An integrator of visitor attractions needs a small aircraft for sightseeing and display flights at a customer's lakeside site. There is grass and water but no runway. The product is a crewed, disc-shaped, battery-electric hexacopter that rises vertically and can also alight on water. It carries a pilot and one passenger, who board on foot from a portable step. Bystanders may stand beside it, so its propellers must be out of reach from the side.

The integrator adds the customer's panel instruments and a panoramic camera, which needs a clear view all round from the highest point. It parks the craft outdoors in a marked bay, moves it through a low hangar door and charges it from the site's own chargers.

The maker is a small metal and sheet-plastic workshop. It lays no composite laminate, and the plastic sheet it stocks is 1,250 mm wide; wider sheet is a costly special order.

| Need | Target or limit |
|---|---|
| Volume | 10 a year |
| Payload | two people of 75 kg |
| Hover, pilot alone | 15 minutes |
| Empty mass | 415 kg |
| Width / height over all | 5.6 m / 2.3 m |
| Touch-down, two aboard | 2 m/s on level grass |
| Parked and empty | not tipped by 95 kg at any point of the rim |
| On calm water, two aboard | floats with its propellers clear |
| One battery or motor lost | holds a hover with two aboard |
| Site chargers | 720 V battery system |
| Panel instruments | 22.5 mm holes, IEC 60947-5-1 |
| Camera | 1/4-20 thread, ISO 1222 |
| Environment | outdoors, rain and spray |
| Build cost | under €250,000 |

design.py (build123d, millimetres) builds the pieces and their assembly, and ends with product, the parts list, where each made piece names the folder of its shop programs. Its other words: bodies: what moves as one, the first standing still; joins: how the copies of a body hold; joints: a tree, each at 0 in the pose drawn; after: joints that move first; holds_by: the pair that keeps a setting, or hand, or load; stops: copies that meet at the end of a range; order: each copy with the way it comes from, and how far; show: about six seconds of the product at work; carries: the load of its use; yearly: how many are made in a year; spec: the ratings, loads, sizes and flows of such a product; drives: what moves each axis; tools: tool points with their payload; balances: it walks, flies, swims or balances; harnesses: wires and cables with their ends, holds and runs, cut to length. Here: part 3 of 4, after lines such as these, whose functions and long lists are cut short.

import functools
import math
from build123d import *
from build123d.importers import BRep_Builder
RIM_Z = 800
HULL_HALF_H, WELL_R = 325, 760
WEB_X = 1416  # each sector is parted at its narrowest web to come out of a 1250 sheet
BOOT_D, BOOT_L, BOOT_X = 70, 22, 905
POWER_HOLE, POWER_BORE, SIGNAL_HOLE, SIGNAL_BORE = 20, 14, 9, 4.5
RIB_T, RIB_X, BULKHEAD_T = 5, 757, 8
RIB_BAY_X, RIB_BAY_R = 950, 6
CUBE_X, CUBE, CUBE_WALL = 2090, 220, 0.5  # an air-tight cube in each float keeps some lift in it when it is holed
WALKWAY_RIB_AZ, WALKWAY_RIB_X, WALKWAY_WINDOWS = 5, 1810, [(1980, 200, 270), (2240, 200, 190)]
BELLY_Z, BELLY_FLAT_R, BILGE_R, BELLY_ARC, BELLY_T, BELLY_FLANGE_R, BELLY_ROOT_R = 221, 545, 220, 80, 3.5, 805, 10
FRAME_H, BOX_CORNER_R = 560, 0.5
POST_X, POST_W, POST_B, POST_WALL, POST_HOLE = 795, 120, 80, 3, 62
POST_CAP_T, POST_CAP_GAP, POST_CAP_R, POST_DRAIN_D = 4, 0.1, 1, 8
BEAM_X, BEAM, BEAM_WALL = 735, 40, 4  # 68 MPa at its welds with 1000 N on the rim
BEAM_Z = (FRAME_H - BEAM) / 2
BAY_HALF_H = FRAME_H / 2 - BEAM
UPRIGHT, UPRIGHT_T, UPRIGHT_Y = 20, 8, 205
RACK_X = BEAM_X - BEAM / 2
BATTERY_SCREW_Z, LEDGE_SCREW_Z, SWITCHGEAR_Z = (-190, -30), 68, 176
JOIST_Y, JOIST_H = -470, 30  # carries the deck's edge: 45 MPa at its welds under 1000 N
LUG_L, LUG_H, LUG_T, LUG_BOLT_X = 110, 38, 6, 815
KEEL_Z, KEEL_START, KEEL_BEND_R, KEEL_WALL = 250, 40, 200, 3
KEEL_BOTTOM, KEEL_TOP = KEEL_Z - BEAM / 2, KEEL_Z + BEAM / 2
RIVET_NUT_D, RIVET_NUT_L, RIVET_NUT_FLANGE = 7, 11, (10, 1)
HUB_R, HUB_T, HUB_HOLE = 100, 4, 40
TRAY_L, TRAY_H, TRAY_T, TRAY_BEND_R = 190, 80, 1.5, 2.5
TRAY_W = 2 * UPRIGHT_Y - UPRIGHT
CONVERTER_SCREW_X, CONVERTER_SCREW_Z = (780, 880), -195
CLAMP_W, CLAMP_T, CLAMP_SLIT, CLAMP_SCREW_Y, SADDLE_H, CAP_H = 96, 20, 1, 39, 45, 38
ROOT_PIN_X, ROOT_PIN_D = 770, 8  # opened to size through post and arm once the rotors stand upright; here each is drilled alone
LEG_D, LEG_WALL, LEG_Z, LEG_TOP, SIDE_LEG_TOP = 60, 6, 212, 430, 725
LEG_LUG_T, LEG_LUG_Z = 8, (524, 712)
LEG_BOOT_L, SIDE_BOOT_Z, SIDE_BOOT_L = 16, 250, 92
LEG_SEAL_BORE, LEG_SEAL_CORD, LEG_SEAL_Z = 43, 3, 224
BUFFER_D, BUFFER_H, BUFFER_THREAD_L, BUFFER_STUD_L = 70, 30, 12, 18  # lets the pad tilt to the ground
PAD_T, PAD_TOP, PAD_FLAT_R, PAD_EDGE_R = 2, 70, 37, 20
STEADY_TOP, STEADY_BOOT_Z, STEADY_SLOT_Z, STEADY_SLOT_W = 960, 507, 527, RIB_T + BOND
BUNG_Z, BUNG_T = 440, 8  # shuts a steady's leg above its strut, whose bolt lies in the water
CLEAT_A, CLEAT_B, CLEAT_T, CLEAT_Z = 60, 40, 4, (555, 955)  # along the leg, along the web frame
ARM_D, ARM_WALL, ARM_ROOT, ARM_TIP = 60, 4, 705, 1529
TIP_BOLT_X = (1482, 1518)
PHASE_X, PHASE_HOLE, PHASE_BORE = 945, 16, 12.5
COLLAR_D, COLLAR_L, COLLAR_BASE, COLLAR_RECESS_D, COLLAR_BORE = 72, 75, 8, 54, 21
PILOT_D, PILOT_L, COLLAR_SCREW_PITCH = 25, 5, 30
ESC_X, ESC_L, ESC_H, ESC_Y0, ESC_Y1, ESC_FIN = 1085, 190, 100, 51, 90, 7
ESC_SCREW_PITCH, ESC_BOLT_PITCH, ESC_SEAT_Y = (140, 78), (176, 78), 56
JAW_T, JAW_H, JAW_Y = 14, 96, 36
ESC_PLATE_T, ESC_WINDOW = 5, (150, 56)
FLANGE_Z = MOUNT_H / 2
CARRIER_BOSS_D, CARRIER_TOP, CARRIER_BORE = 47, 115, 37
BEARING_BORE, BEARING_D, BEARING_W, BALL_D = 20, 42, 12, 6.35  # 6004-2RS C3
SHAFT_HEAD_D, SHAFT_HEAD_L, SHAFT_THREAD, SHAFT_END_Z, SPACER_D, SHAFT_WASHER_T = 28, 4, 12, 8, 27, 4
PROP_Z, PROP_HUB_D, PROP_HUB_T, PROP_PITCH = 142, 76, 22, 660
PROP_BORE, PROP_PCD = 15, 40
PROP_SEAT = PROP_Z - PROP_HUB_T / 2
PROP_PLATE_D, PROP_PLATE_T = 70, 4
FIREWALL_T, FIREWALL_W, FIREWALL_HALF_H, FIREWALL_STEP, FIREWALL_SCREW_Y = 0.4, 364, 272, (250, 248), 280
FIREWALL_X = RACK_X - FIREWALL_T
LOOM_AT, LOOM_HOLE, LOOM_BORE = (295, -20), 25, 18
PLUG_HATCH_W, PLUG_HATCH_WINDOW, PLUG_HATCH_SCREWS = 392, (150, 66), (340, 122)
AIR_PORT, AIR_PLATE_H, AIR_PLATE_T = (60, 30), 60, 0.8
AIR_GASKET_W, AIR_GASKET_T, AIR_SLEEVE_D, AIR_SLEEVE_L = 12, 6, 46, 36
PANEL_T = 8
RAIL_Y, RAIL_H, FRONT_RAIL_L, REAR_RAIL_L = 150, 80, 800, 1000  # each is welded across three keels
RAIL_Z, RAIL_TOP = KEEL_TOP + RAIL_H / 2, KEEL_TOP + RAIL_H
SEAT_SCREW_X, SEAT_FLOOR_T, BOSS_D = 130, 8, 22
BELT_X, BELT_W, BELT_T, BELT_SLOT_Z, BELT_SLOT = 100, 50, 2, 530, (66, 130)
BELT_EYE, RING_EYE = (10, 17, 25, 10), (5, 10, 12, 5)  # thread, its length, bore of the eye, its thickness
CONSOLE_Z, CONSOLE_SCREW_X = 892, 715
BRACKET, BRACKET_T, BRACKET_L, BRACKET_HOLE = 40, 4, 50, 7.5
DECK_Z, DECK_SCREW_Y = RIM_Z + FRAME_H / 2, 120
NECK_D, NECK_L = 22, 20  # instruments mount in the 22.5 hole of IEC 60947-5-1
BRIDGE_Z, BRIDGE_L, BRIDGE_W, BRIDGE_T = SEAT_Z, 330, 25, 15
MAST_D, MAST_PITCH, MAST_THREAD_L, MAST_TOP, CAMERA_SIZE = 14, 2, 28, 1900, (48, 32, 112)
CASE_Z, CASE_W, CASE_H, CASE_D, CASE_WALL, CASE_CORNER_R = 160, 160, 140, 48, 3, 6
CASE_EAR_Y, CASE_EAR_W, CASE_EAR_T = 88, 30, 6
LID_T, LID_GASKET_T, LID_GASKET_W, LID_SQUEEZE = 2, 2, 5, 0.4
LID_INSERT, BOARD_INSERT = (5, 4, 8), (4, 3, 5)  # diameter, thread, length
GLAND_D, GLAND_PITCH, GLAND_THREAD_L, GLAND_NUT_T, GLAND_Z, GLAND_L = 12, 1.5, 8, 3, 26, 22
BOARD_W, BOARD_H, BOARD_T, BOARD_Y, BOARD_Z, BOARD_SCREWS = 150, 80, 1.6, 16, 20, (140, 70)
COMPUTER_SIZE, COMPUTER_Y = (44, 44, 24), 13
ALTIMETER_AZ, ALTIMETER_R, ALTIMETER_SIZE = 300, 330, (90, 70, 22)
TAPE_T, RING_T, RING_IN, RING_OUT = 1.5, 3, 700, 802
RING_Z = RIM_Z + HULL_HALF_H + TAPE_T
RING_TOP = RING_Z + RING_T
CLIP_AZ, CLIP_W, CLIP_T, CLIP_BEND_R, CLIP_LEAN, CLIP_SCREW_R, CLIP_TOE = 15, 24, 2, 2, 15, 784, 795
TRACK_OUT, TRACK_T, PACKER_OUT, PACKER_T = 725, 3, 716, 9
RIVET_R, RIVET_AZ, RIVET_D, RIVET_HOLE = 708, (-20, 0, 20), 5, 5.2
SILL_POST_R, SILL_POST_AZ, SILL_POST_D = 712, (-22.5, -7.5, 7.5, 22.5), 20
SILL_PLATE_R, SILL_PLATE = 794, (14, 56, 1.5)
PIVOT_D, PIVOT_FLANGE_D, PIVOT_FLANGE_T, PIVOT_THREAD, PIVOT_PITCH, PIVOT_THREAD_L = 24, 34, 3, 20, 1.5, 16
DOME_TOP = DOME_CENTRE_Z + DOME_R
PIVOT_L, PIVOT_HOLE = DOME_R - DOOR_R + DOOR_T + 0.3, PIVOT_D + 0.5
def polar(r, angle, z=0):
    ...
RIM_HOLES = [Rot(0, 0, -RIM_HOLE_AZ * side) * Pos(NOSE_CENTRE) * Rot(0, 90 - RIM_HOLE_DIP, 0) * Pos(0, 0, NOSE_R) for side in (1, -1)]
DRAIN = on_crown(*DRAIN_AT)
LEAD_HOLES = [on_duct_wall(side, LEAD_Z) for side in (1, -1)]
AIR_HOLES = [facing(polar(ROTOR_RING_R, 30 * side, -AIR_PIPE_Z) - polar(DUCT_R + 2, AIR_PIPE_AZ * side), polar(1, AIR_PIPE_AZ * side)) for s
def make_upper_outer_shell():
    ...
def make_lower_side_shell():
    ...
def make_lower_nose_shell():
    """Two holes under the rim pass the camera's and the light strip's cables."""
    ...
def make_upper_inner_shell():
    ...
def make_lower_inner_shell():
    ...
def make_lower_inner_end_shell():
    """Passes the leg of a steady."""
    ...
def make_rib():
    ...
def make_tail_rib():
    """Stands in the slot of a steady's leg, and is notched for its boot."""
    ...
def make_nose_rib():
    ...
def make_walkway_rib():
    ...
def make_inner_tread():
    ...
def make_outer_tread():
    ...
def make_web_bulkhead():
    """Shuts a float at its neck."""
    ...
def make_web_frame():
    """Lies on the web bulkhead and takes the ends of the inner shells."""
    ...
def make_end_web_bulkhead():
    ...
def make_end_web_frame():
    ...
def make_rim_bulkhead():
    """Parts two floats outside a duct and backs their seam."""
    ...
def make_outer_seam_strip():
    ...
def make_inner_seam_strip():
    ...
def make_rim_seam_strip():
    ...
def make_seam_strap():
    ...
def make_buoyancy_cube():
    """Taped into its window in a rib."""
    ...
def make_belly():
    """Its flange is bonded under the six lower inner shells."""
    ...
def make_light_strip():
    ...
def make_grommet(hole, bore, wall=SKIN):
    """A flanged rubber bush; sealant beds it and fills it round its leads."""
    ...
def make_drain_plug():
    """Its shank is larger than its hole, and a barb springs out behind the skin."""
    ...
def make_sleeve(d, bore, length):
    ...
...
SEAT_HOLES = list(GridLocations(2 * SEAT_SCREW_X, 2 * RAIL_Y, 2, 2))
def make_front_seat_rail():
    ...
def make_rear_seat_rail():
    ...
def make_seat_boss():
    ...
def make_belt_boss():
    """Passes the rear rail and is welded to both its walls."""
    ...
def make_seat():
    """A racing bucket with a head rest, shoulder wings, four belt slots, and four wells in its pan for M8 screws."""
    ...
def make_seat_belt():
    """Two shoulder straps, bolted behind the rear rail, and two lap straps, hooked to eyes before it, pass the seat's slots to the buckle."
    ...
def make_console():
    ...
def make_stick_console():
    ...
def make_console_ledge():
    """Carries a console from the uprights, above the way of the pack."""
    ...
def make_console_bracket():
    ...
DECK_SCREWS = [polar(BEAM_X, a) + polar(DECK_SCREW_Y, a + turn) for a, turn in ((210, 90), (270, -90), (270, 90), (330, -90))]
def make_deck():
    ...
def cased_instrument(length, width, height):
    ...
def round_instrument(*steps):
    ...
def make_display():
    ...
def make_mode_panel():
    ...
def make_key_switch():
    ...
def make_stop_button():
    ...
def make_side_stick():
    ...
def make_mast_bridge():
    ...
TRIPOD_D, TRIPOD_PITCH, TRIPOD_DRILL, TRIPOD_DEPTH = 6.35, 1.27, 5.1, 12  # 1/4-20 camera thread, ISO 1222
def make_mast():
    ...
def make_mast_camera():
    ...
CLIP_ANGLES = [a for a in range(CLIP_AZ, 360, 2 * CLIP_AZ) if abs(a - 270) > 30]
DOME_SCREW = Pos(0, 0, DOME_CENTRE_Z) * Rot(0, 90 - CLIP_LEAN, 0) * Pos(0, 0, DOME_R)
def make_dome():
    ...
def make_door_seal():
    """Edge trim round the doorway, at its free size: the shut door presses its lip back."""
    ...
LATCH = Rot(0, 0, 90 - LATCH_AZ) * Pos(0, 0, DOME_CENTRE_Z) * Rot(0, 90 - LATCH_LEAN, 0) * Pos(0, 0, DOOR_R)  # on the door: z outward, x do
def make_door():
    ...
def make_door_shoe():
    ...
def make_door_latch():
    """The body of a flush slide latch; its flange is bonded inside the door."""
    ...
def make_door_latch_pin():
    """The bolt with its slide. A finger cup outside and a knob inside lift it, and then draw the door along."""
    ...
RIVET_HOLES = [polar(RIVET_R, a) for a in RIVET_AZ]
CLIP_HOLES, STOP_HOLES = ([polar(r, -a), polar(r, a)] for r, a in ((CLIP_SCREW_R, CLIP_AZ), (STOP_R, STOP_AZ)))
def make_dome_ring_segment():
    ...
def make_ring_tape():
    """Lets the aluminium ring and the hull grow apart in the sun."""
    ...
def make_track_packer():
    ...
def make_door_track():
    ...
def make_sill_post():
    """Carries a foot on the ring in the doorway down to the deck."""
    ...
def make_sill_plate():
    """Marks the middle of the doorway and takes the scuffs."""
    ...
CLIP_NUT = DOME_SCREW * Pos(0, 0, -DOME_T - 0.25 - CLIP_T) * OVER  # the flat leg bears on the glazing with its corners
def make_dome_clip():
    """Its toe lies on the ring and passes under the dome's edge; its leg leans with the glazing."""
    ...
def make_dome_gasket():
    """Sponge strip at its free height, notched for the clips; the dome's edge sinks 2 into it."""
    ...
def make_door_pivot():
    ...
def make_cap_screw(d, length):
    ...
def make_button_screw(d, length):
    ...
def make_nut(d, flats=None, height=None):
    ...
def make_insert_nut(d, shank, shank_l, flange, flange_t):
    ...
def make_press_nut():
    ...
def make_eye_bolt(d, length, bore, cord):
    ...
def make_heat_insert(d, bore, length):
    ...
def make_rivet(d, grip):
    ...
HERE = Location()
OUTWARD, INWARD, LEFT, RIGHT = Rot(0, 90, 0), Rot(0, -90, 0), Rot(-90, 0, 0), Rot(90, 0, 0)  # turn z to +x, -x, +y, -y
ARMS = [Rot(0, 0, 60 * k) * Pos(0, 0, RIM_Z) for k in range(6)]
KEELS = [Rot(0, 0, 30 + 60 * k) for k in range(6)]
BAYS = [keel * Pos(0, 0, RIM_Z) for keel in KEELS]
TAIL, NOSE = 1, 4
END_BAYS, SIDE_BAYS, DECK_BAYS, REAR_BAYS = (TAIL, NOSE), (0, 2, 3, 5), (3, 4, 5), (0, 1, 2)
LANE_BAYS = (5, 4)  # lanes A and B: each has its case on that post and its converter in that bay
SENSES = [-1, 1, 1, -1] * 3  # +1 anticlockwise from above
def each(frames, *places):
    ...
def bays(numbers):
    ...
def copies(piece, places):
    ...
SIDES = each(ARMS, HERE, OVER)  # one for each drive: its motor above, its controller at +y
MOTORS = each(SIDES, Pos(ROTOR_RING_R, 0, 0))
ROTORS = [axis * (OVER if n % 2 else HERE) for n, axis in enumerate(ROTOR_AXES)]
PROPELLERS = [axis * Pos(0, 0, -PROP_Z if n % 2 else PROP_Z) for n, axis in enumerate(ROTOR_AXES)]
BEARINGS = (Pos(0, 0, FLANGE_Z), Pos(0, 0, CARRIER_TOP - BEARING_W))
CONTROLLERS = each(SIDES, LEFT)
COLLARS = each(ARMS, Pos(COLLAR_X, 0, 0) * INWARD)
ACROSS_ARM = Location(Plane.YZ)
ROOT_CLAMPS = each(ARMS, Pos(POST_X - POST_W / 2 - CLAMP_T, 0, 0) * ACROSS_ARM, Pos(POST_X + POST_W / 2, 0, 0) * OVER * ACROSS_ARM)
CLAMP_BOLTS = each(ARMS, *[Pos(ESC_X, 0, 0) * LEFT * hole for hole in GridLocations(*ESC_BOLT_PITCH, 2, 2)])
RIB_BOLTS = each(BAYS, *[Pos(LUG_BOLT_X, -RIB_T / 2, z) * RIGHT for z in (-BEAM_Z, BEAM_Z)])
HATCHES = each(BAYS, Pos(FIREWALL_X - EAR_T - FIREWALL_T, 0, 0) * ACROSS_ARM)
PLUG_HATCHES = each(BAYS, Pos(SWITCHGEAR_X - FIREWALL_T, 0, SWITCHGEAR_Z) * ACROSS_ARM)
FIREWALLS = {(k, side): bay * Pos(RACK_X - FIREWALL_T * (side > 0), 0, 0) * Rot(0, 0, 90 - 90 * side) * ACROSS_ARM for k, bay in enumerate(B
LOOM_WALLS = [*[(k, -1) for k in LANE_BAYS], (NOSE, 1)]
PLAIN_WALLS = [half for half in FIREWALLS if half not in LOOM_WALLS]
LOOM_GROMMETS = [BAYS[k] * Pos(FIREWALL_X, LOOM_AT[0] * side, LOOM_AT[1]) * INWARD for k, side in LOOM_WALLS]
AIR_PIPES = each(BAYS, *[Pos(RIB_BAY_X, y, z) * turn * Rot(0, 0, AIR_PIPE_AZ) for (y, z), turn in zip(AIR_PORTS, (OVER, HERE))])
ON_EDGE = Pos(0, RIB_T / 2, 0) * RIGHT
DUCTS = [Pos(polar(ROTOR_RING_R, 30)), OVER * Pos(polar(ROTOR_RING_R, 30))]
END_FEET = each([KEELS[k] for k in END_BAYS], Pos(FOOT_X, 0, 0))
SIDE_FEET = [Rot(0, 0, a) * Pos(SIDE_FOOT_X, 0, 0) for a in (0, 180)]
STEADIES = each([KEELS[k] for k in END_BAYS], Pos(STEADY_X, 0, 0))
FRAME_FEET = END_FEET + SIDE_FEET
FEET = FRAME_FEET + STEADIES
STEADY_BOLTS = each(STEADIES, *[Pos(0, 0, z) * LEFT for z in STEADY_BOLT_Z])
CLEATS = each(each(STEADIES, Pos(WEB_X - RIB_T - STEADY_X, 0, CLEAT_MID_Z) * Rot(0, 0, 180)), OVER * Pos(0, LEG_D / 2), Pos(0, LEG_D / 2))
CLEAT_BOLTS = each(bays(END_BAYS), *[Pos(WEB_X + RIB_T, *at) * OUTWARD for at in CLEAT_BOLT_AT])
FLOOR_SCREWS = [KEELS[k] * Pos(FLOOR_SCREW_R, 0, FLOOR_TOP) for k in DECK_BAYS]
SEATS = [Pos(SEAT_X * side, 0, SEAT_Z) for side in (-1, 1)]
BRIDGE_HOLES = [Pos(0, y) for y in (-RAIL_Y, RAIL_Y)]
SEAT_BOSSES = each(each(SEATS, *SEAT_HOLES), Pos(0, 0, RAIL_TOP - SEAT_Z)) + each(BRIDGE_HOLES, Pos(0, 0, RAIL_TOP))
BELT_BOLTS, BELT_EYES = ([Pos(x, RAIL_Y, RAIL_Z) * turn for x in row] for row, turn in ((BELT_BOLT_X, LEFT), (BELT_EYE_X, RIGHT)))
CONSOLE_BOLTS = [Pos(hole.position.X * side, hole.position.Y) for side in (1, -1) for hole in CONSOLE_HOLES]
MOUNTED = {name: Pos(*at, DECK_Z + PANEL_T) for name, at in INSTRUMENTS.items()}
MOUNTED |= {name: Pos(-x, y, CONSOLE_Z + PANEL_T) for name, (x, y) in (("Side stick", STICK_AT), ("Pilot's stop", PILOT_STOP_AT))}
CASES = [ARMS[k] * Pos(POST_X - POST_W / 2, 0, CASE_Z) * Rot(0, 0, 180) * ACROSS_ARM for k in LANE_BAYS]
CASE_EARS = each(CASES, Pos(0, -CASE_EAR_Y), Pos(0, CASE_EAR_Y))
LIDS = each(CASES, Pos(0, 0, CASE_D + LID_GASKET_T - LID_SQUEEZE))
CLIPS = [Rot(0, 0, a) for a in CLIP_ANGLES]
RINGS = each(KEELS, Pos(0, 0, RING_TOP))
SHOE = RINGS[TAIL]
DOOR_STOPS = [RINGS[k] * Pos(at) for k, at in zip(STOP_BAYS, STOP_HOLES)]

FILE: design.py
CLIP_TOES = dict(zip(CLIP_ANGLES, each(CLIPS, Pos(CLIP_SCREW_R, 0, RING_TOP + CLIP_T))))
RING_EYES = [CLIP_TOES.pop(a) * Rot(0, 0, 90) for a in (225, 315)]  # beside the doorway, eye bolts hold the clips
CLIP_SCREWS = [*CLIP_TOES.values(), *each([RINGS[NOSE]], *map(Pos, CLIP_HOLES))]  # the last two stop the holes in the doorway

if __name__ == "__main__":
    assembly = Compound(children=[
        *copies(make_hub_plate(), [Pos(0, 0, KEEL_BOTTOM - HUB_T), Pos(0, 0, KEEL_TOP)]),  # Hub plate
        *copies(make_keel(), [KEELS[k] * Pos(0, 0, KEEL_Z) for k in SIDE_BAYS]),  # Keel
        *copies(make_foot_keel(), [KEELS[k] * Pos(0, 0, KEEL_Z) for k in END_BAYS]),  # Foot keel
        *copies(make_post(), each(ARMS, Pos(POST_X, 0, 0))),  # Post
        *copies(make_post_cap(), each(ARMS, Pos(POST_X, 0, -FRAME_H / 2), Pos(POST_X, 0, FRAME_H / 2 - POST_CAP_T))),  # Post cap
        *copies(make_ring_beam(), each(BAYS, Pos(BEAM_X, 0, -BEAM_Z)) + each(bays(REAR_BAYS), Pos(BEAM_X, 0, BEAM_Z))),  # Ring beam
        *copies(make_deck_beam(), each(bays(DECK_BAYS), Pos(BEAM_X, 0, BEAM_Z))),  # Deck beam
        Pos(0, JOIST_Y, DECK_Z - JOIST_H / 2) * make_deck_joist(),  # Deck joist-1
        *copies(make_upright(), each(BAYS, *[Pos(RACK_X + UPRIGHT_T / 2, UPRIGHT_Y * side, 0) for side in (-1, 1)])),  # Upright
        *copies(make_battery_tray(), each(BAYS, Pos(RACK_X, 0, -BAY_HALF_H))),  # Battery tray
        *copies(make_rib_lug(), each(BAYS, *[Pos(BEAM_X + BEAM / 2, RIB_T / 2, z) * LEFT for z in (-BEAM_Z, BEAM_Z)])),  # Rib lug
        *copies(make_root_saddle(), each(ROOT_CLAMPS, Rot(0, 0, 180))),  # Root saddle
        *copies(make_console_bracket(), each(ARMS[::3], Pos(POST_X - POST_W / 2, 0, CONSOLE_Z - RIM_Z) * Rot(0, 180, 0))),  # Console bracket
        *copies(make_insert_nut(5, RIVET_NUT_D, RIVET_NUT_L, *RIVET_NUT_FLANGE), CASE_EARS + each(FLOOR_SCREWS, Pos(0, 0, -PANEL_T))),  # Rivet nut
        Pos(0, 0, RIM_Z - HULL_HALF_H) * OVER * make_belly(),  # Belly-1
        *copies(make_leg(), END_FEET),  # Leg
        *copies(make_leg_brace(), each(END_FEET, Pos(0, 0, KEEL_Z) * Rot(0, -BRACE_ANGLE, 0))),  # Leg brace
        *copies(make_side_leg(), SIDE_FEET),  # Side leg
        *copies(make_leg_lug(), each(SIDE_FEET, *[Pos(0, 0, z) for z in LEG_LUG_Z])),  # Leg lug
        *copies(make_leg_boot(), each(END_FEET, Pos(0, 0, LEG_Z)) + each(STEADIES, Pos(0, 0, STEADY_BOOT_Z))),  # Leg boot
        *copies(make_side_leg_boot(), each(SIDE_FEET, Pos(0, 0, SIDE_BOOT_Z))),  # Side leg boot
        *copies(make_steady_leg(), STEADIES),  # Steady leg
        *copies(make_steady_bung(), each(STEADIES, Pos(0, 0, BUNG_Z))),  # Steady bung
        *copies(make_steady_cleat(), CLEATS),  # Steady cleat
        *copies(make_cap_screw(8, 80), each(STEADY_BOLTS, Pos(0, 0, LEG_D / 2 + CLEAT_T))),  # Steady bolt
        *copies(make_nut(8), each(STEADY_BOLTS, OVER * Pos(0, 0, LEG_D / 2 + CLEAT_T))),  # Steady nut
        *copies(make_sleeve(18, 6.4, 1.6), CLEAT_BOLTS),  # Cleat washer
        *copies(make_cap_screw(6, 25), each(CLEAT_BOLTS, Pos(0, 0, 1.6))),  # Cleat bolt
        *copies(make_nut(6), each(CLEAT_BOLTS, OVER * Pos(0, 0, 2 * RIB_T + CLEAT_T))),  # Cleat nut
        *copies(make_steady_strut(), STEADIES),  # Steady strut
        *copies(make_strut_rod(), STEADIES),  # Steady strut rod
        *copies(make_strut(), FRAME_FEET),  # Strut
        *copies(make_strut_rod(), FRAME_FEET),  # Strut rod
        *copies(make_leg_seal(), each(FRAME_FEET, Pos(0, 0, LEG_SEAL_Z))),  # Leg seal
        *copies(make_buffer(), each(FEET, Pos(0, 0, PAD_TOP))),  # Buffer
        *copies(make_cap_screw(8, 75), each(FEET, LEG_BOLT * Pos(0, 0, LEG_D / 2))),  # Leg bolt
        *copies(make_nut(8), each(FEET, LEG_BOLT * OVER * Pos(0, 0, LEG_D / 2))),  # Leg nut
        *copies(make_foot_pad(), each(END_FEET, Pos(0, 0, PAD_TOP - PAD_T) * OVER)),  # Foot pad
        *copies(make_side_foot_pad(), each(SIDE_FEET + STEADIES, Pos(0, 0, PAD_TOP - PAD_T) * OVER)),  # Side foot pad
        *copies(make_cap_screw(10, 12), each(FEET, Pos(0, 0, PAD_TOP - PAD_T) * OVER)),  # Pad screw, thread lock
        *copies(make_foot_sole(), END_FEET),  # Foot sole
        *copies(make_side_foot_sole(), SIDE_FEET + STEADIES),  # Side foot sole
        *copies(make_arm_tube(), ARMS),  # Arm tube
        *copies(make_tube_liner(), each(ARMS, Pos(ARM_TIP, 0, 0) * INWARD)),  # Tube liner
        *copies(make_arm_plug(), each(ARMS, Pos(ARM_ROOT, 0, 0) * INWARD)),  # Arm plug
        *copies(make_arm_boot(), each(ARMS, Pos(BOOT_X, 0, 0) * OUTWARD)),  # Arm boot
        *copies(make_grommet(PHASE_HOLE, PHASE_BORE, ARM_WALL), each(CONTROLLERS, Pos(PHASE_X, 0, ARM_D / 2))),  # Phase grommet
        *copies(make_root_cap(), ROOT_CLAMPS),  # Root cap
        *copies(make_cap_screw(8, 55), each(ROOT_CLAMPS, *[Pos(CLAMP_SCREW_Y * side, CAP_H, CLAMP_T / 2) * LEFT for side in (1, -1)])),  # Root cap screw, thread lock
        *copies(make_sleeve(ROOT_PIN_D, 5, 90), each(ARMS, Pos(ROOT_PIN_X, -45, 0) * LEFT)),  # Root pin
        *copies(make_arm_collar(), COLLARS),  # Arm collar
        *copies(make_cap_screw(6, 20), each(COLLARS, *[Pos(0, 0, COLLAR_BASE) * hole for hole in GridLocations(COLLAR_SCREW_PITCH, COLLAR_SCREW_PITCH, 2, 2)])),  # Collar screw, thread lock
        *copies(make_cap_screw(6, 80), each(ARMS, *[Pos(x, COLLAR_D / 2, 0) * LEFT for x in TIP_BOLT_X])),  # Tip bolt
        *copies(make_nut(6), each(ARMS, *[Pos(x, -COLLAR_D / 2, 0) * RIGHT for x in TIP_BOLT_X])),  # Tip nut
        *copies(make_motor_mount(), MOTORS[::2]),  # Motor mount
        *copies(make_button_screw(6, 16), each(MOTORS, *MOTOR_SCREWS)),  # Motor screw, thread lock
        *copies(make_stator_carrier(), MOTORS),  # Stator carrier
        *copies(make_stator(), MOTORS),  # Motor stator
        *copies(make_bearing_outer_ring(), each(MOTORS, *BEARINGS)),  # Bearing outer ring
        *copies(make_bearing_inner_ring(), each(ROTORS, *BEARINGS)),  # Bearing inner ring
        *copies(make_bearing_spacer(), each(ROTORS, Pos(0, 0, FLANGE_Z + BEARING_W))),  # Bearing spacer
        *copies(make_bell_spacer(), each(ROTORS, Pos(0, 0, CARRIER_TOP))),  # Bell spacer
        *copies(make_motor_bell(), ROTORS),  # Motor bell
        *copies(make_magnet_rotor(), ROTORS),  # Motor rotor
        *copies(make_motor_shaft(), ROTORS),  # Motor shaft
        *copies(make_shaft_washer(), each(ROTORS, Pos(0, 0, FLANGE_Z) * OVER)),  # Shaft washer
        *copies(make_nut(SHAFT_THREAD), each(ROTORS, Pos(0, 0, FLANGE_Z - SHAFT_WASHER_T) * OVER)),  # Shaft nut
        *copies(make_propeller_cw(), [place for place, sense in zip(PROPELLERS, SENSES) if sense < 0]),  # Propeller CW
        *copies(make_propeller_ccw(), [place for place, sense in zip(PROPELLERS, SENSES) if sense > 0]),  # Propeller CCW
        *copies(make_hub_cap(), each(ROTORS, Pos(0, 0, PROP_SEAT + PROP_HUB_T))),  # Hub cap
        *copies(make_button_screw(5, 35), each(ROTORS, *[Pos(0, 0, PROP_SEAT + PROP_HUB_T + PROP_PLATE_T) * hole for hole in PolarLocations(PROP_PCD / 2, 6)])),  # Hub screw, thread lock
        *copies(make_controller_clamp(), each(SIDES, *[Pos(ESC_X + (ESC_BOLT_PITCH[0] * end - JAW_T) / 2, 0, 0) * LEFT * ACROSS_ARM for end in (-1, 1)])),  # Controller clamp
        *copies(make_controller_plate(), each(CONTROLLERS, Pos(ESC_X, 0, JAW_Y))),  # Controller plate
        *copies(make_cap_screw(5, 90), each(CLAMP_BOLTS, Pos(0, 0, JAW_Y + ESC_PLATE_T))),  # Clamp bolt
        *copies(make_nut(5), each(CLAMP_BOLTS, OVER * Pos(0, 0, JAW_Y + ESC_PLATE_T))),  # Clamp nut
        *copies(make_motor_controller(), each(CONTROLLERS, Pos(ESC_X, 0, 0))),  # Motor controller
        *copies(make_cap_screw(4, 20), each(CONTROLLERS, *[Pos(ESC_X, 0, ESC_SEAT_Y) * hole for hole in GridLocations(*ESC_SCREW_PITCH, 2, 2)])),  # Controller screw, thread lock
        *copies(make_rib(), each(bays(SIDE_BAYS), ON_EDGE)),  # Rib
        BAYS[TAIL] * ON_EDGE * make_tail_rib(),  # Tail rib-1
        BAYS[NOSE] * ON_EDGE * make_nose_rib(),  # Nose rib-1
        *copies(make_walkway_rib(), [BAYS[NOSE] * Rot(0, 0, WALKWAY_RIB_AZ * side) * ON_EDGE for side in (-1, 1)]),  # Walkway rib
        BAYS[NOSE] * make_inner_tread(),  # Inner tread-1
        BAYS[NOSE] * make_outer_tread(),  # Outer tread-1
        *copies(make_sleeve(16, 8.4, 1.6), RIB_BOLTS),  # Rib washer
        *copies(make_cap_screw(8, 25), each(RIB_BOLTS, Pos(0, 0, 1.6))),  # Rib bolt
        *copies(make_nut(8), each(RIB_BOLTS, OVER * Pos(0, 0, RIB_T + LUG_T))),  # Rib nut
        *copies(make_web_bulkhead(), each(bays(SIDE_BAYS), Pos(WEB_X, 0, 0) * ACROSS_ARM)),  # Web bulkhead
        *copies(make_end_web_bulkhead(), each(bays(END_BAYS), Pos(WEB_X, 0, 0) * ACROSS_ARM)),  # End web bulkhead
        *copies(make_web_frame(), each(bays(SIDE_BAYS), Pos(WEB_X - RIB_T, 0, 0) * ACROSS_ARM)),  # Web frame
        *copies(make_end_web_frame(), each(bays(END_BAYS), Pos(WEB_X - RIB_T, 0, 0) * ACROSS_ARM)),  # End web frame
        *copies(make_rim_bulkhead(), each(ARMS, Pos(0, BULKHEAD_T / 2, 0) * RIGHT)),  # Rim bulkhead
        *copies(make_buoyancy_cube(), each(BAYS, Pos(CUBE_X, 0, 0))),  # Buoyancy cube
        *copies(make_outer_seam_strip(), each(BAYS, *each(DUCTS, Rot(0, 0, 330)))),  # Outer seam strip
        *copies(make_inner_seam_strip(), each(BAYS, *each(DUCTS, Rot(0, 0, 242)))),  # Inner seam strip
        *copies(make_rim_seam_strip(), BAYS),  # Rim seam strip
        *copies(make_seam_strap(), SIDES),  # Seam strap
        *copies(make_upper_outer_shell(), bays(SIDE_BAYS)),  # Upper side shell
        *copies(make_upper_outer_shell(), bays(END_BAYS)),  # Upper end shell
        *copies(make_lower_side_shell(), each(bays(SIDE_BAYS), OVER)),  # Lower side shell
        BAYS[TAIL] * OVER * make_lower_side_shell(),  # Lower tail shell-1
        BAYS[NOSE] * OVER * make_lower_nose_shell(),  # Lower nose shell-1
        *copies(make_upper_inner_shell(), BAYS),  # Upper inner shell
        *copies(make_lower_inner_shell(), each(bays(SIDE_BAYS), OVER)),  # Lower inner shell
        *copies(make_lower_inner_end_shell(), each(bays(END_BAYS), OVER)),  # Lower inner end shell
        *copies(make_grommet(POWER_HOLE, POWER_BORE), each(BAYS, *reversed(LEAD_HOLES))),  # Power grommet
        *copies(make_grommet(SIGNAL_HOLE, SIGNAL_BORE), each(each(BAYS, OVER), *LEAD_HOLES) + each([BAYS[NOSE] * OVER], *RIM_HOLES)),  # Signal grommet
        *copies(make_drain_plug(), [*each(BAYS, OVER * DRAIN), Pos(0, 0, BELLY_Z) * OVER]),  # Drain plug
        Pos(0, 0, RIM_Z) * make_light_strip(),  # Light strip-1
        BAYS[NOSE] * make_camera_pad(),  # Camera pad-1
        BAYS[NOSE] * make_nose_camera(),  # Nose camera-1
        *copies(make_battery(), BAYS),  # Battery
        *copies(make_air_plate(), each(BAYS, Pos(RIB_BAY_X - AIR_PLATE_T, 0, 0) * ACROSS_ARM)),  # Air plate
        *copies(make_air_gasket(), each(BAYS, *[Pos(RIB_BAY_X - AIR_PLATE_T - AIR_GASKET_T, *at) * ACROSS_ARM for at in AIR_PORTS])),  # Air gasket
        *copies(make_air_pipe(), AIR_PIPES),  # Air pipe
        *copies(make_air_sleeve(), each(each(BAYS, OVER), *each(AIR_HOLES, OVER))),  # Air sleeve
        *copies(make_contactor_box(), BAYS),  # Contactor box
        *copies(make_button_screw(6, 12), each(HATCHES, *[Pos(at) * OVER for at in PACK_SCREWS])),  # Rack screw, thread lock
        *copies(make_button_screw(6, 16), each(BAYS, *[Pos(SWITCHGEAR_X, UPRIGHT_Y * side, SWITCHGEAR_Z) * INWARD for side in (1, -1)])),  # Box screw, thread lock
        *copies(make_converter(), bays(LANE_BAYS)),  # Converter
        *copies(make_button_screw(4, 8), each(bays(LANE_BAYS), *[Pos(x, TRAY_T - TRAY_W / 2, CONVERTER_SCREW_Z) * LEFT for x in CONVERTER_SCREW_X])),  # Converter screw, thread lock
        *copies(make_firewall(), [FIREWALLS[half] for half in PLAIN_WALLS]),  # Firewall
        *copies(make_loom_firewall(), [FIREWALLS[half] for half in LOOM_WALLS]),  # Loom firewall
        *copies(make_grommet(LOOM_HOLE, LOOM_BORE), LOOM_GROMMETS),  # Loom grommet
        *copies(make_button_screw(4, 8), each(BAYS, *[Pos(FIREWALL_X, 0, 0) * ACROSS_ARM * hole * OVER for hole in GridLocations(2 * FIREWALL_SCREW_Y, 2 * BEAM_Z, 2, 2)])),  # Firewall screw, thread lock
        *copies(make_hatch(), HATCHES),  # Hatch
        *copies(make_plug_hatch(), PLUG_HATCHES),  # Plug hatch
        *copies(make_button_screw(4, 8), each(PLUG_HATCHES, *[hole * OVER for hole in GridLocations(*PLUG_HATCH_SCREWS, 2, 2)])),  # Hatch screw, thread lock
        *copies(make_avionics_case(), CASES),  # Avionics case
        *copies(make_button_screw(5, 16), each(CASE_EARS, Pos(0, 0, CASE_EAR_T))),  # Case screw, thread lock
        *copies(make_heat_insert(*BOARD_INSERT), each(each(CASES, *BOARD_POSTS), Pos(0, 0, BOARD_Z))),  # Board insert
        *copies(make_heat_insert(*LID_INSERT), each(each(CASES, *LID_SCREWS), Pos(0, 0, CASE_D))),  # Lid insert
        *copies(make_gland(GLAND_L, 5.6), each(CASES, *GLAND_HOLES)),  # Cable gland
        *copies(make_gland(7, 2), each(CASES, BREATHER_HOLE)),  # Breather
        *copies(make_nut(GLAND_D, 15, GLAND_NUT_T), each(each(CASES, *GLAND_HOLES, BREATHER_HOLE), OVER * Pos(0, 0, CASE_WALL))),  # Gland nut
        *copies(make_carrier_board(), each(CASES, Pos(0, BOARD_Y, BOARD_Z))),  # Carrier board
        *copies(make_cap_screw(3, 6), each(each(CASES, *BOARD_POSTS), Pos(0, 0, BOARD_Z + BOARD_T))),  # Board screw, thread lock
        *copies(make_case(*COMPUTER_SIZE), each(CASES, Pos(0, BOARD_Y + COMPUTER_Y, BOARD_Z + BOARD_T))),  # Flight computer
        *copies(make_avionics_gasket(), each(CASES, Pos(0, 0, CASE_D))),  # Avionics gasket
        *copies(make_avionics_lid(), LIDS),  # Avionics lid
        *copies(make_button_screw(4, 10), each(each(LIDS, *LID_SCREWS), Pos(0, 0, LID_T))),  # Lid screw, thread lock
        Rot(0, 0, ALTIMETER_AZ) * Pos(ALTIMETER_R, 0, BELLY_Z + BELLY_T) * make_case(*ALTIMETER_SIZE),  # Radar altimeter-1
        Rot(0, 0, 180) * Pos(0, 0, KEEL_TOP) * make_floor(),  # Floor-1
        *copies(make_sleeve(20, 5.3, 1.5), FLOOR_SCREWS),  # Floor washer
        *copies(make_button_screw(5, 20), each(FLOOR_SCREWS, Pos(0, 0, 1.5))),  # Floor screw, thread lock
        Pos(0, -RAIL_Y, RAIL_Z) * make_front_seat_rail(),  # Front seat rail-1
        Pos(0, RAIL_Y, RAIL_Z) * make_rear_seat_rail(),  # Rear seat rail-1
        *copies(make_seat_boss(), SEAT_BOSSES),  # Seat boss
        *copies(make_belt_boss(), each(BELT_BOLTS + BELT_EYES, Pos(0, 0, -BEAM / 2))),  # Belt boss
        *copies(make_seat(), SEATS),  # Seat
        *copies(make_sleeve(21, 8.4, 4), each(each(SEATS, *SEAT_HOLES), Pos(0, 0, SEAT_FLOOR_T))),  # Seat washer
        *copies(make_cap_screw(8, 30), each(each(SEATS, *SEAT_HOLES), Pos(0, 0, SEAT_FLOOR_T + 4))),  # Seat screw, thread lock
        *copies(make_seat_belt(), SEATS),  # Seat belt
        *copies(make_cap_screw(10, 25), each(BELT_BOLTS, Pos(0, 0, BEAM / 2 + BELT_T))),  # Belt bolt, thread lock
        *copies(make_eye_bolt(*BELT_EYE), each(BELT_EYES, Pos(0, 0, BEAM / 2))),  # Belt eye
        *copies(make_console_ledge(), each(bays(SIDE_BAYS), Pos(FIREWALL_X, 0, CONSOLE_Z - RIM_Z) * Rot(0, 180, 0))),  # Console ledge
        *copies(make_button_screw(6, 12), each(bays(SIDE_BAYS), *[Pos(FIREWALL_X - BRACKET_T, UPRIGHT_Y * side, LEDGE_SCREW_Z) * INWARD for side in (1, -1)])),  # Ledge screw, thread lock
        Pos(0, 0, CONSOLE_Z) * make_console(),  # Console-1
        Pos(0, 0, CONSOLE_Z) * make_stick_console(),  # Stick console-1
        *copies(make_button_screw(6, 20), each(CONSOLE_BOLTS, Pos(0, 0, CONSOLE_Z + PANEL_T))),  # Console screw, thread lock
        *copies(make_nut(6), each(CONSOLE_BOLTS, Pos(0, 0, CONSOLE_Z - BRACKET_T) * OVER)),  # Console nut
        Pos(0, 0, DECK_Z) * make_deck(),  # Deck-1

        *copies(make_sleeve(12, 4.3, 1), [Pos(at.X, at.Y, DECK_Z + PANEL_T) for at in DECK_SCREWS]),  # Deck washer
        *copies(make_button_screw(4, 16), [Pos(at.X, at.Y, DECK_Z + PANEL_T + 1) for at in DECK_SCREWS]),  # Deck screw, thread lock
        MOUNTED["Radio"] * cased_instrument(145, 70, 26),  # Radio-1
        MOUNTED["Display"] * make_display(),  # Display-1
        MOUNTED["Mode panel"] * make_mode_panel(),  # Mode panel-1
        MOUNTED["Key switch"] * make_key_switch(),  # Key switch-1
        *copies(make_stop_button(), [MOUNTED["Stop button"], MOUNTED["Pilot's stop"]]),  # Stop button
        *copies(round_instrument((28, 0, 58)), [MOUNTED["Antenna 1"], MOUNTED["Antenna 2"]]),  # Satellite receiver
        MOUNTED["Side stick"] * make_side_stick(),  # Side stick-1
        *copies(make_nut(NECK_D, 27, 5), each(MOUNTED.values(), Pos(0, 0, -PANEL_T) * OVER)),  # Panel nut
        Pos(0, 0, BRIDGE_Z) * make_mast_bridge(),  # Mast bridge-1
        *copies(make_cap_screw(8, 30), each(BRIDGE_HOLES, Pos(0, 0, BRIDGE_Z + BRIDGE_T))),  # Bridge screw, thread lock
        Pos(0, 0, BRIDGE_Z) * make_mast(),  # Mast-1
        Pos(0, 0, BRIDGE_Z + BRIDGE_T) * make_nut(MAST_D, 21, 7),  # Mast lock nut-1
        Pos(0, 0, DOME_TOP + PIVOT_FLANGE_T - 0.5) * make_sleeve(MAST_D + 6, MAST_D - 0.6, 5),  # Mast seal-1
        Pos(0, 0, MAST_TOP) * Rot(0, 0, 15) * make_mast_camera(),  # Mast camera-1
        *copies(make_ring_tape(), each(KEELS, Pos(0, 0, RING_Z))),  # Ring tape
        *copies(make_dome_ring_segment(), each(KEELS, Pos(0, 0, RING_Z))),  # Dome ring segment
        *copies(make_press_nut(), each(each(RINGS, *map(Pos, CLIP_HOLES)) + DOOR_STOPS, Pos(0, 0, -RING_T) * OVER)),  # Ring nut
        *copies(make_track_packer(), RINGS),  # Track packer
        *copies(make_door_track(), each(RINGS, Pos(0, 0, PACKER_T))),  # Door track
        *copies(make_rivet(RIVET_D, RING_T + PACKER_T + TRACK_T), each(each(RINGS, *map(Pos, RIVET_HOLES)), Pos(0, 0, PACKER_T + TRACK_T))),  # Track rivet
        *copies(make_sill_post(), [KEELS[NOSE] * Pos(polar(SILL_POST_R, a, DECK_Z + PANEL_T)) for a in SILL_POST_AZ]),  # Sill post
        RINGS[NOSE] * Pos(SILL_PLATE_R, 0, 0) * make_sill_plate(),  # Sill plate-1
        *copies(make_cap_screw(5, 6), DOOR_STOPS),  # Door stop, thread lock
        SHOE * make_door_shoe(),  # Door shoe-1
        LATCH * make_door_latch(),  # Door latch-1
        LATCH * make_door_latch_pin(),  # Door latch pin-1
        HERE * make_door(),  # Door-1
        *copies(make_dome_clip(), CLIPS),  # Dome clip
        *copies(make_press_nut(), each(CLIPS, CLIP_NUT)),  # Clip nut
        *copies(make_button_screw(5, 10), CLIP_SCREWS),  # Clip screw, thread lock
        *copies(make_eye_bolt(*RING_EYE), RING_EYES),  # Ring eye
        HERE * make_dome_gasket(),  # Dome gasket-1
        HERE * make_dome(),  # Dome-1
        HERE * make_door_seal(),  # Door seal-1
        *copies(make_sleeve(10, 5.3, 1), each(CLIPS, DOME_SCREW)),  # Dome washer
        *copies(make_button_screw(5, 12), each(CLIPS, DOME_SCREW * Pos(0, 0, 1))),  # Dome screw, thread lock
        Pos(0, 0, DOME_TOP) * make_door_pivot(),  # Door pivot-1
        Pos(0, 0, DOME_TOP - PIVOT_L) * OVER * make_sleeve(37, 21, 3),  # Pivot washer-1
        Pos(0, 0, DOME_TOP - PIVOT_L - 3) * OVER * make_nut(PIVOT_THREAD, 30, 10),  # Pivot nut, thread lock-1
    ])


# ---------------------------------------------------------------- parts list

AL, AL_SHEET, AL_HARD, STAINLESS, TITANIUM = "aluminium 6061-T6", "aluminium 5052-H32", "aluminium 7075-T6", "stainless steel 304", "titanium grade 2"
HULL_GREY, WHITE, BLACK, PANEL_GREY = "#303642 paint", "white paint", "black paint", "#3c414b paint"
SILVER, DARK, COPPER = "aluminium", "#1d1e22 anodised aluminium", "#c98f5e anodised aluminium"


def made(material, finish, *names, folder=None):
    return {name: {"folder": folder or name.lower().replace(" ", "_"), "material": material, "finish": finish} for name in names}


def bought(name, what, finish, grams, **more):
    return {name: {"bought": what, "finish": finish, "grams": grams, **more}}


def thread(male, d, pitch, start, end):
    return {"male": male, "d": d, "pitch": pitch, "from": list(start), "to": list(end)}


def locked(name):
    """On ABS and acrylic the lock is a nylon patch, as a liquid would craze them."""
    return f"{name}, thread lock"


NECK = [thread(True, NECK_D, 1.5, (0, 0, 0), (0, 0, -NECK_L))]
MOTOR_KIT = "frameless brushless outrunner motor 152 x 70, 36 slots, 42 poles, sensorless, 720 V 20 kW, 60 N m"
BEARING = "deep-groove ball bearing 6004-2RS C3, 20 x 42 x 12"
SLIDE_LATCH = "flush slide latch for a 60 hole, worked from both sides, sprung bolt 6, stroke 7"
STRUT = "sealed oleo-pneumatic landing strut, stroke 100, gas spring 3500 N at full length, 5500 N when damping 2 m/s"
STEADY_STRUT = "sealed oleo-pneumatic landing strut, stroke 100, gas spring 1800 N at full length, 2600 N when damping 2 m/s"
ROD_THREAD = [thread(False, 10, 1.5, (0, 0, ROD_Z), (0, 0, ROD_Z + BUFFER_STUD_L + 4))]
GLAND_THREAD = [thread(True, GLAND_D, GLAND_PITCH, (0, 0, 0), (0, 0, -GLAND_THREAD_L))]
FASTENERS = {
    "Tip bolt": "ISO4762 M6x80", "Tip nut": "ISO7040 M6", "Shaft nut": "ISO7040 M12", "Clamp bolt": "ISO4762 M5x90", "Clamp nut": "ISO7040 M5",
    "Rib washer": "ISO7089 M8", "Rib bolt": "ISO4762 M8x25", "Rib nut": "ISO7040 M8", "Leg bolt": "ISO4762 M8x75", "Leg nut": "ISO7040 M8",
    "Steady bolt": "ISO4762 M8x80", "Steady nut": "ISO7040 M8", "Cleat bolt": "ISO4762 M6x25", "Cleat nut": "ISO7040 M6",
    "Console nut": "ISO7040 M6", "Ring nut": "CLINCH M5", "Clip nut": "CLINCH M5", "Pivot washer": "ISO7089 M20", "Mast lock nut": "ISO4035 M14",
    **{locked(name): size for name, size in {
        "Pad screw": "ISO4762 M10x12", "Root cap screw": "ISO4762 M8x55", "Collar screw": "ISO4762 M6x20", "Motor screw": "ISO7380 M6x16", "Hub screw": "ISO7380 M5x35",
        "Controller screw": "ISO4762 M4x20", "Rack screw": "ISO7380 M6x12", "Box screw": "ISO7380 M6x16", "Converter screw": "ISO7380 M4x8", "Firewall screw": "ISO7380 M4x8",
        "Case screw": "ISO7380 M5x16", "Board screw": "ISO4762 M3x6", "Lid screw": "ISO7380 M4x10", "Floor screw": "ISO7380 M5x20", "Seat screw": "ISO4762 M8x30",
        "Belt bolt": "ISO4762 M10x25", "Ledge screw": "ISO7380 M6x12", "Console screw": "ISO7380 M6x20", "Bridge screw": "ISO4762 M8x30", "Hatch screw": "ISO7380 M4x8",
        "Deck screw": "ISO7380 M4x16", "Door stop": "ISO4762 M5x6", "Clip screw": "ISO7380 M5x10", "Dome screw": "ISO7380 M5x12", "Pivot nut": "ISO4035 M20x1.5"}.items()},
}
PIECES = {
    **made("ABS", HULL_GREY, "Upper side shell", folder="upper_outer_shell"),
    **made("ABS", WHITE, "Upper end shell", folder="upper_outer_shell"),
    **made("ABS", WHITE, "Lower tail shell", folder="lower_side_shell"),
    **made("ABS", WHITE, "Lower nose shell"),
    **made("ABS", HULL_GREY, "Lower side shell", "Belly"),
    **made("ABS V0", HULL_GREY, "Upper inner shell", "Lower inner shell", "Lower inner end shell"),
    **made("ABS", "black plastic", "Outer seam strip", "Inner seam strip", "Rim seam strip", "Seam strap", "Inner tread", "Outer tread"),
    **made(TITANIUM, BLACK, "Firewall", "Loom firewall", "Hatch", "Plug hatch", "Air plate", "Air pipe"),
    **made("PA12", BLACK, "Avionics case"),
    **made("plywood", "plywood", "Rib", "Nose rib", "Tail rib", "Walkway rib", "Web bulkhead", "End web bulkhead", "Web frame", "End web frame", "Rim bulkhead"),
    **made("plywood", PANEL_GREY, "Floor", "Deck", "Console", "Stick console", "Track packer"),
    **made("foam", "black foam", "Air gasket"),
    **made("rubber FKM", "black rubber", "Air sleeve"),
    **made("rubber EPDM", "black rubber", "Foot sole", "Side foot sole", "Arm boot", "Leg boot", "Side leg boot", "Steady bung", "Avionics gasket"),
    **made(AL, BLACK, "Hub plate", "Keel", "Foot keel", "Post", "Post cap", "Ring beam", "Deck beam", "Deck joist", "Upright", "Rib lug", "Root saddle", "Console bracket"),
    **made(AL, BLACK, "Leg", "Side leg", "Leg brace", "Leg lug", "Front seat rail", "Rear seat rail", "Seat boss", "Belt boss"),
    **made(AL_SHEET, BLACK, "Battery tray"),
    **made(AL_SHEET, "light grey paint", "Foot pad", "Side foot pad"),
    **made(AL_SHEET, DARK, "Avionics lid"),
    **made(AL_SHEET, SILVER, "Dome clip", "Sill plate"),
    **made(AL_HARD, "#2a2b30 anodised aluminium", "Arm tube", "Mast"),
    **made(AL, DARK, "Root cap", "Motor mount", "Motor bell", "Console ledge", "Mast bridge", "Sill post", "Door pivot", "Steady leg", "Steady cleat"),
    **made(AL, COPPER, "Arm collar", "Stator carrier"),
    **made(AL, SILVER, "Tube liner", "Bearing spacer", "Controller clamp", "Controller plate", "Door track", "Door shoe"),
    **made(AL, "#4a5260 anodised aluminium", "Dome ring segment", "Hub cap"),
    **made("stainless steel 303", "stainless steel", "Motor shaft", "Bell spacer", "Shaft washer"),
    **made("acrylic", "clear", "Dome", "Door"),
    **made("FR4", "green", "Carrier board"),
    **{name: {"bought": size, "material": STAINLESS, "finish": "stainless steel"} for name, size in FASTENERS.items()},
    "Dome washer": {"bought": "NYLON M5"},
    "Track rivet": {"bought": "RIVET 5x15", "material": AL_SHEET, "finish": SILVER},
    "Leg seal": {"bought": "ORING 43x3", "material": "rubber EPDM"},
    "Cable gland": {"bought": "GLAND M12"},
    "Board insert": {"bought": "INSERT M3x5"},
    "Lid insert": {"bought": "INSERT M4x8"},
    **bought("Bearing outer ring", BEARING, "steel", 45),
    **bought("Bearing inner ring", BEARING, "steel", 24),
    **bought("Motor stator", MOTOR_KIT, "copper", 3800),
    **bought("Motor rotor", MOTOR_KIT, "steel", 1250),
    **bought("Propeller CW", "carbon propeller 51 x 26 inch, two blades, CW", "#4a4f5c plastic", 650),
    **bought("Propeller CCW", "carbon propeller 51 x 26 inch, two blades, CCW", "#4a4f5c plastic", 650),
    **bought("Motor controller", "brushless motor controller (ESC) 500 to 850 V, 40 A, limited to 60 A, CAN, IP67", SILVER, 1200),
    **bought("Battery", "lithium battery pack 720 V 10 Ah with 100 A fuse, BMS protection and thermistors, fire-lined case with a fan between two air ports, burst disc into the outlet, IP67", "dark grey paint", 37000),
    **bought("Contactor box", "battery disconnect unit 900 V 100 A: contactor, precharge, service plug, capped charging socket, insulation monitor, fuses 2 x 50 A and 2 A, two isolated 24 V and CAN inputs, CAN to two controllers, IP67", "dark grey plastic", 1400,
             threads=[thread(False, 4, 0.7, (SWITCHGEAR_X, y, SWITCHGEAR_Z + z), (FIREWALL_X, y, SWITCHGEAR_Z + z)) for y, z, _ in [hole.position for hole in GridLocations(*PLUG_HATCH_SCREWS, 2, 2)]]),
    **bought("Converter", "isolated DC-DC converter 720 V to 24 V 150 W, remote on/off, IP67", SILVER, 420,
             threads=[thread(False, 4, 0.7, (x, -TRAY_W / 2, CONVERTER_SCREW_Z), (x, -TRAY_W / 2 - 10, CONVERTER_SCREW_Z)) for x in CONVERTER_SCREW_X]),
    **bought("Flight computer", "flight controller module 3.3 V 2 W: two processors that check each other, three damped IMUs, two barometers, four CAN ports", "orange plastic", 60),
    **bought("Radar altimeter", "radar altimeter 24 GHz, CAN, 24 V 2 W, IP67", "black plastic", 110),
    **bought("Nose camera", "video camera 24 V 2 W on a bonded foot, IP67", "white plastic", 70),
    **bought("Camera pad", "acrylic foam mounting tape 1.5 mm", "light grey plastic", 1, material="foam"),
    **bought("Light strip", "LED light strip in a polyurethane jacket 6 x 14, 15.7 m, 24 V 45 W, IP68", "white plastic", 1500, material="TPU"),
    **bought("Mast camera", "360 degree action camera, self-powered, with 1/4-20 stud and nylon patch", "dark grey plastic", 180, threads=[thread(True, TRIPOD_D, TRIPOD_PITCH, (0, 0, 0), (0, 0, -9))]),
    **bought("Radio", "telemetry radio with built-in antenna, CAN, 24 V 6 W", "white plastic", 180, threads=NECK),
    **bought("Display", "flight display 8 inch, CAN and video, 24 V 10 W", "black plastic", 420, threads=NECK),
    **bought("Mode panel", "panel of three toggle switches, CAN, 24 V 1 W", "dark grey plastic", 130, threads=NECK),
    **bought("Key switch", "key switch 22 mm, two poles, 24 V 2 A", "chrome", 60, threads=NECK),
    **bought("Stop button", "emergency stop button 22 mm with guard collar, two opening contacts, 24 V 2 A", "dark red plastic", 80, threads=NECK),
    **bought("Satellite receiver", "GNSS receiver with helical antenna and compass, CAN, 24 V 1 W", "black plastic", 40, threads=NECK),
    **bought("Side stick", "Hall-effect joystick, self-centring, with twist and climb wheel, two separate CAN channels, 24 V 1 W", "dark grey plastic", 380, threads=NECK),
    **bought("Panel nut", "panel nut M22x1.5", "black plastic", 2, material="PA6-GF30", threads=[thread(False, NECK_D, 1.5, (0, 0, 0), (0, 0, 5))]),
    **bought("Seat", "padded carbon bucket seat, bottom mounting", "#17171a fabric", 5200),
    **bought("Seat belt", "seat belt of 50 mm webbing with rotary buckle, bolt-on shoulder straps and snap hooks on the lap straps", "#33343a fabric", 700, material="fabric"),
    **bought("Belt eye", "harness eye bolt M10 with nylon patch", "stainless steel", 90, threads=[thread(True, 10, 1.5, (0, 0, 0), (0, 0, -BELT_EYE[1]))]),
    **bought("Ring eye", "eye bolt M5 with nylon patch", "stainless steel", 12, threads=[thread(True, 5, 0.8, (0, 0, 0), (0, 0, -RING_EYE[1]))]),
    **bought("Strut", STRUT, SILVER, 800),
    **bought("Strut rod", STRUT, "chrome", 650, threads=ROD_THREAD),
    **bought("Steady strut", STEADY_STRUT, SILVER, 800),
    **bought("Steady strut rod", STEADY_STRUT, "chrome", 650, threads=ROD_THREAD),
    **bought("Buffer", "rubber-metal buffer 70 x 30, 55 Shore A, 800 N/mm, stainless plates, M10 stud with nylon patch and M10 female", "black rubber", 300,
             threads=[thread(False, 10, 1.5, (0, 0, 0), (0, 0, BUFFER_THREAD_L)), thread(True, 10, 1.5, (0, 0, BUFFER_H), (0, 0, BUFFER_H + BUFFER_STUD_L))]),
    **bought("Breather", "membrane breather plug M12x1.5, IP68", "black plastic", 3, threads=GLAND_THREAD),
    **bought("Gland nut", "gland lock nut M12x1.5, nickel-plated brass", "chrome", 2, threads=[thread(False, GLAND_D, GLAND_PITCH, (0, 0, 0), (0, 0, GLAND_NUT_T))]),
    **bought("Rivet nut", "blind rivet nut M5", "stainless steel", 2, threads=[thread(False, 5, 0.8, (0, 0, RIVET_NUT_FLANGE[1]), (0, 0, -RIVET_NUT_L))]),
    **bought("Seat washer", "heavy washer DIN 7349 M8", "stainless steel", 9),
    **bought("Floor washer", "mudguard washer 5.3 x 20 x 1.5", "stainless steel", 3),
    **bought("Cleat washer", "large washer ISO 7093 M6", "stainless steel", 3),
    **bought("Deck washer", "large washer ISO 7093 M4", "stainless steel", 1),
    **bought("Root pin", "slotted spring pin ISO 8752 8x90", "stainless steel", 21, material="stainless spring steel 301"),
    **bought("Ring tape", "acrylic foam bonding tape 1.5 mm, cut to the ring", "black rubber", 25, material="foam"),
    **bought("Door latch", SLIDE_LATCH, "black plastic", 60),
    **bought("Door latch pin", SLIDE_LATCH, "dark red plastic", 35),
    **bought("Door seal", "EPDM edge trim with sealing lip, for 5 mm glazing", "black rubber", 260, material="rubber EPDM"),
    **bought("Mast seal", "V-ring 14", "black rubber", 1, material="rubber EPDM"),
    **bought("Arm plug", "rubber tube plug 52", "black rubber", 15, material="rubber EPDM"),
    **bought("Loom grommet", "silicone grommet 25 x 18", "black rubber", 3, material="silicone"),
    **bought("Dome gasket", "self-adhesive EPDM sponge strip 8 x 7", "black rubber", 40, material="foam"),
    **bought("Phase grommet", "rubber grommet 16 x 12.5", "black rubber", 2, material="rubber EPDM"),
    **bought("Power grommet", "rubber grommet 20 x 14", "black rubber", 2, material="rubber EPDM"),
    **bought("Signal grommet", "rubber grommet 9 x 4.5", "black rubber", 1, material="rubber EPDM"),
    **bought("Drain plug", "rubber drain bung 20", "black rubber", 4, material="rubber EPDM"),
    **bought("Buoyancy cube", "blown polyethylene cube container 10 litres with screw cap, as sealed into dinghies", "white plastic", 140),
}
PIECES["Upper end shell"]["inside"] = PIECES["Lower nose shell"]["inside"] = PIECES["Lower tail shell"]["inside"] = HULL_GREY
PIECES["Mast"]["threads"] = [thread(True, MAST_D, MAST_PITCH, (0, 0, 0), (0, 0, MAST_THREAD_L))]
PIECES["Mast bridge"]["threads"] = [thread(False, MAST_D, MAST_PITCH, (0, 0, BRIDGE_T), (0, 0, 0))]


# ---------------------------------------------------------------- joins and order of assembly

ABOVE, BELOW = [0, 0, 1], [0, 0, -1]
JOINS, ORDER = [], []  # "glue" also stands for adhesive tape, and for the sealant at boots, grommets, legs and pivot


def one(name, k):
    return f"{name}-{k + 1}"


def some(name, count, k=0):
    """The k-th set of so many copies."""
    return [one(name, k * count + i) for i in range(count)]


def point(frame, *xyz):
    return [round(v, 2) for v in (frame * Pos(*xyz)).position]


def way(frame, *xyz):
    return [round(v, 6) for v in ((frame * Pos(*xyz)).position - frame.position).normalized()]


def put(names, source=ABOVE, travel=100, **joins):
    """One step; a keyword names a kind of join and the copies that each of these is joined to."""
    names = [names] if isinstance(names, str) else names
    JOINS.extend([name, other, kind] for kind, others in joins.items() for name in names for other in others)
    return {"put": names, **({"in_place": source} if isinstance(source, str) else {"path": source} if isinstance(source[0], list) else {"from": source, "travel": travel})}


def group(name, steps, source=ABOVE, travel=100):
    return [{"group": name, "steps": steps}, put(f"@{name}", source, travel)]


def upper_beam(k):
    return one("Deck beam", DECK_BAYS.index(k)) if k in DECK_BAYS else one("Ring beam", 6 + k)


def of_bay(k, side_piece, end_piece):
    return one(end_piece, END_BAYS.index(k)) if k in END_BAYS else one(side_piece, SIDE_BAYS.index(k))


def keel(k):
    return of_bay(k, "Keel", "Foot keel")


def rib(k):
    return "Nose rib-1" if k == NOSE else "Tail rib-1" if k == TAIL else one("Rib", SIDE_BAYS.index(k))


def web(name, k):
    return of_bay(k, f"Web {name}", f"End web {name}")


def lower_inner_shell(k):
    return of_bay(k, "Lower inner shell", "Lower inner end shell")


def firewall(*half):
    return one("Loom firewall", LOOM_WALLS.index(half)) if half in LOOM_WALLS else one("Firewall", PLAIN_WALLS.index(half))


def of_foot(name, i):
    return one(f"Side {name.lower()}", i - 2) if i > 1 else one(name, i)


def strut(i):
    """The barrel and the rod of foot i."""
    name = "Strut" if i < len(FRAME_FEET) else "Steady strut"
    return [one(piece, i % len(FRAME_FEET)) for piece in (name, f"{name} rod")]


def outer_shell(half, k):
    if k in SIDE_BAYS:
        return one(f"{half} side shell", SIDE_BAYS.index(k))
    return one("Upper end shell", END_BAYS.index(k)) if half == "Upper" else "Lower nose shell-1" if k == NOSE else "Lower tail shell-1"


def propeller(n):
    return one("Propeller CCW" if SENSES[n] > 0 else "Propeller CW", n // 2)


def moves(frame, *steps):
    return [point(Rot(*frame.orientation), *step) for step in steps]


def from_cockpit(frame, reach=700, *first):
    """Down through the cockpit's opening, then outward along the frame's x."""
    return moves(frame, *first, (-reach, 0, 0), (0, 0, 900))


def frame_steps():
    yield put("Hub plate-1")
    yield put([keel(k) for k in range(6)], weld=["Hub plate-1", "Hub plate-2"])
    yield put("Hub plate-2", travel=300)
    yield put("Front seat rail-1", weld=[keel(k) for k in DECK_BAYS])
    yield from group("rear seat rail", [put("Rear seat rail-1", weld=[keel(k) for k in REAR_BAYS]), put(some("Belt boss", 8), [0, 1, 0], weld=["Rear seat rail-1"])])
    yield from (put(some("Seat boss", 10)[i::2], weld=[rail]) for i, rail in enumerate(("Front seat rail-1", "Rear seat rail-1")))
    for i, k in enumerate(END_BAYS):
        yield put(one("Leg", i), weld=[keel(k)])
        yield put(one("Leg brace", i), way(BAYS[k], 1, 0, 0), weld=[one("Leg", i), one("Ring beam", k)])
    yield from (put(one("Ring beam", k), weld=[keel(k)] if k in SIDE_BAYS else []) for k in range(6))
    for k, arm in enumerate(ARMS):
        post = one("Post", k)
        caps = [put(cap, end, weld=[post]) for cap, end in zip(some("Post cap", 2, k), (BELOW, ABOVE))]
        yield from group(f"post {k + 1}", [put(post, weld=[one("Ring beam", k), one("Ring beam", (k - 1) % 6)]), *caps], way(arm, 1, 0, 0), 200)
    for i in range(2):
        leg, post = one("Side leg", i), one("Post", 3 * i)
        yield from group(f"side leg {i + 1}", [put(leg), *[put(lug, travel=250, weld=[leg, post]) for lug in some("Leg lug", 2, i)]], inward := way(ARMS[3 * i], -1, 0, 0))
        yield put(one("Console bracket", i), inward, weld=[post])
    for k, bay in enumerate(BAYS):
        yield put(some("Upright", 2, k), travel=600, weld=[one("Ring beam", k)])
        yield put(upper_beam(k), weld=[one("Post", k), one("Post", (k + 1) % 6), *some("Upright", 2, k)])
        yield from (put(lug, way(bay, 1, 0, 0), weld=[beam]) for lug, beam in zip(some("Rib lug", 2, k), (one("Ring beam", k), upper_beam(k))))
        yield put(one("Battery tray", k), way(bay, 1, 0, 0), 200, weld=[*some("Upright", 2, k), one("Ring beam", k)])
        yield from (put(saddle, way(ARMS[k], side, 0, 0), weld=[one("Post", k)]) for saddle, side in zip(some("Root saddle", 2, k), (-1, 1)))
    yield put("Deck joist-1", weld=[upper_beam(NOSE - 1), upper_beam(NOSE + 1)])
    yield from (put(one("Rivet nut", len(CASE_EARS) + i), crimp=[keel(k)]) for i, k in enumerate(DECK_BAYS))
    yield from (put(some("Rivet nut", 2, i), way(ARMS[k], -1, 0, 0), crimp=[one("Post", k)]) for i, k in enumerate(LANE_BAYS))


def motor_steps(n):
    carrier, bell, shaft = (one(name, n) for name in ("Stator carrier", "Motor bell", "Motor shaft"))
    lower, upper = zip(some("Bearing outer ring", 2, n), some("Bearing inner ring", 2, n))
    JOINS.extend([[lower[0], carrier, "glue"], [lower[1], shaft, "press"], [upper[1], shaft, "press"]])
    yield put(carrier)
    yield put(one("Motor stator", n), out := way(MOTORS[n], 0, 0, 1), glue=[carrier])
    yield put(list(lower), back := way(MOTORS[n], 0, 0, -1))
    yield put(one("Bearing spacer", n), out)
    yield put(list(upper), out)
    yield put(one("Bell spacer", n), out)
    yield from group(f"bell {n + 1}", [put(bell), put(one("Motor rotor", n), back, glue=[bell]), put(shaft, out, 120, press=[bell])], out)
    yield put(one("Shaft washer", n), back)
    yield put(one("Shaft nut", n), back)


def arm_steps(k):
    arm, tube, collar = ARMS[k], one("Arm tube", k), one("Arm collar", k)
    outboard, inboard, left, right = way(arm, 1, 0, 0), way(arm, -1, 0, 0), way(arm, 0, 1, 0), way(arm, 0, -1, 0)
    yield put(tube, glue=[collar])
    yield put(one("Tube liner", k), outboard, glue=[tube])
    yield put(one("Arm boot", k), inboard, 250, glue=[tube])
    yield from group(f"mount {k + 1}", [put(one("Motor mount", k)), put(collar, inboard), put(some(locked("Collar screw"), 4, k), inboard)], outboard)
    yield put(some("Tip bolt", 2, k), left)
    yield put(some("Tip nut", 2, k), right)
    for n, side in ((2 * k, left), (2 * k + 1, right)):
        yield put(one("Phase grommet", n), side, glue=[tube])
        yield from group(f"motor {n + 1}", list(motor_steps(n)), way(MOTORS[n], 0, 0, 1))
        yield from (put(screw, way(MOTORS[n] * place, 0, 0, 1), 40) for screw, place in zip(some(locked("Motor screw"), 4, n), MOTOR_SCREWS))
        yield put(some("Controller clamp", 2, n), side, clamp=[tube])
        yield put(one("Controller plate", n), side)
    yield put(some("Clamp bolt", 4, k), left)
    yield put(some("Clamp nut", 4, k), right)
    for n, side in ((2 * k, left), (2 * k + 1, right)):
        yield put(one("Motor controller", n), side)
        yield put(some(locked("Controller screw"), 4, n), side)
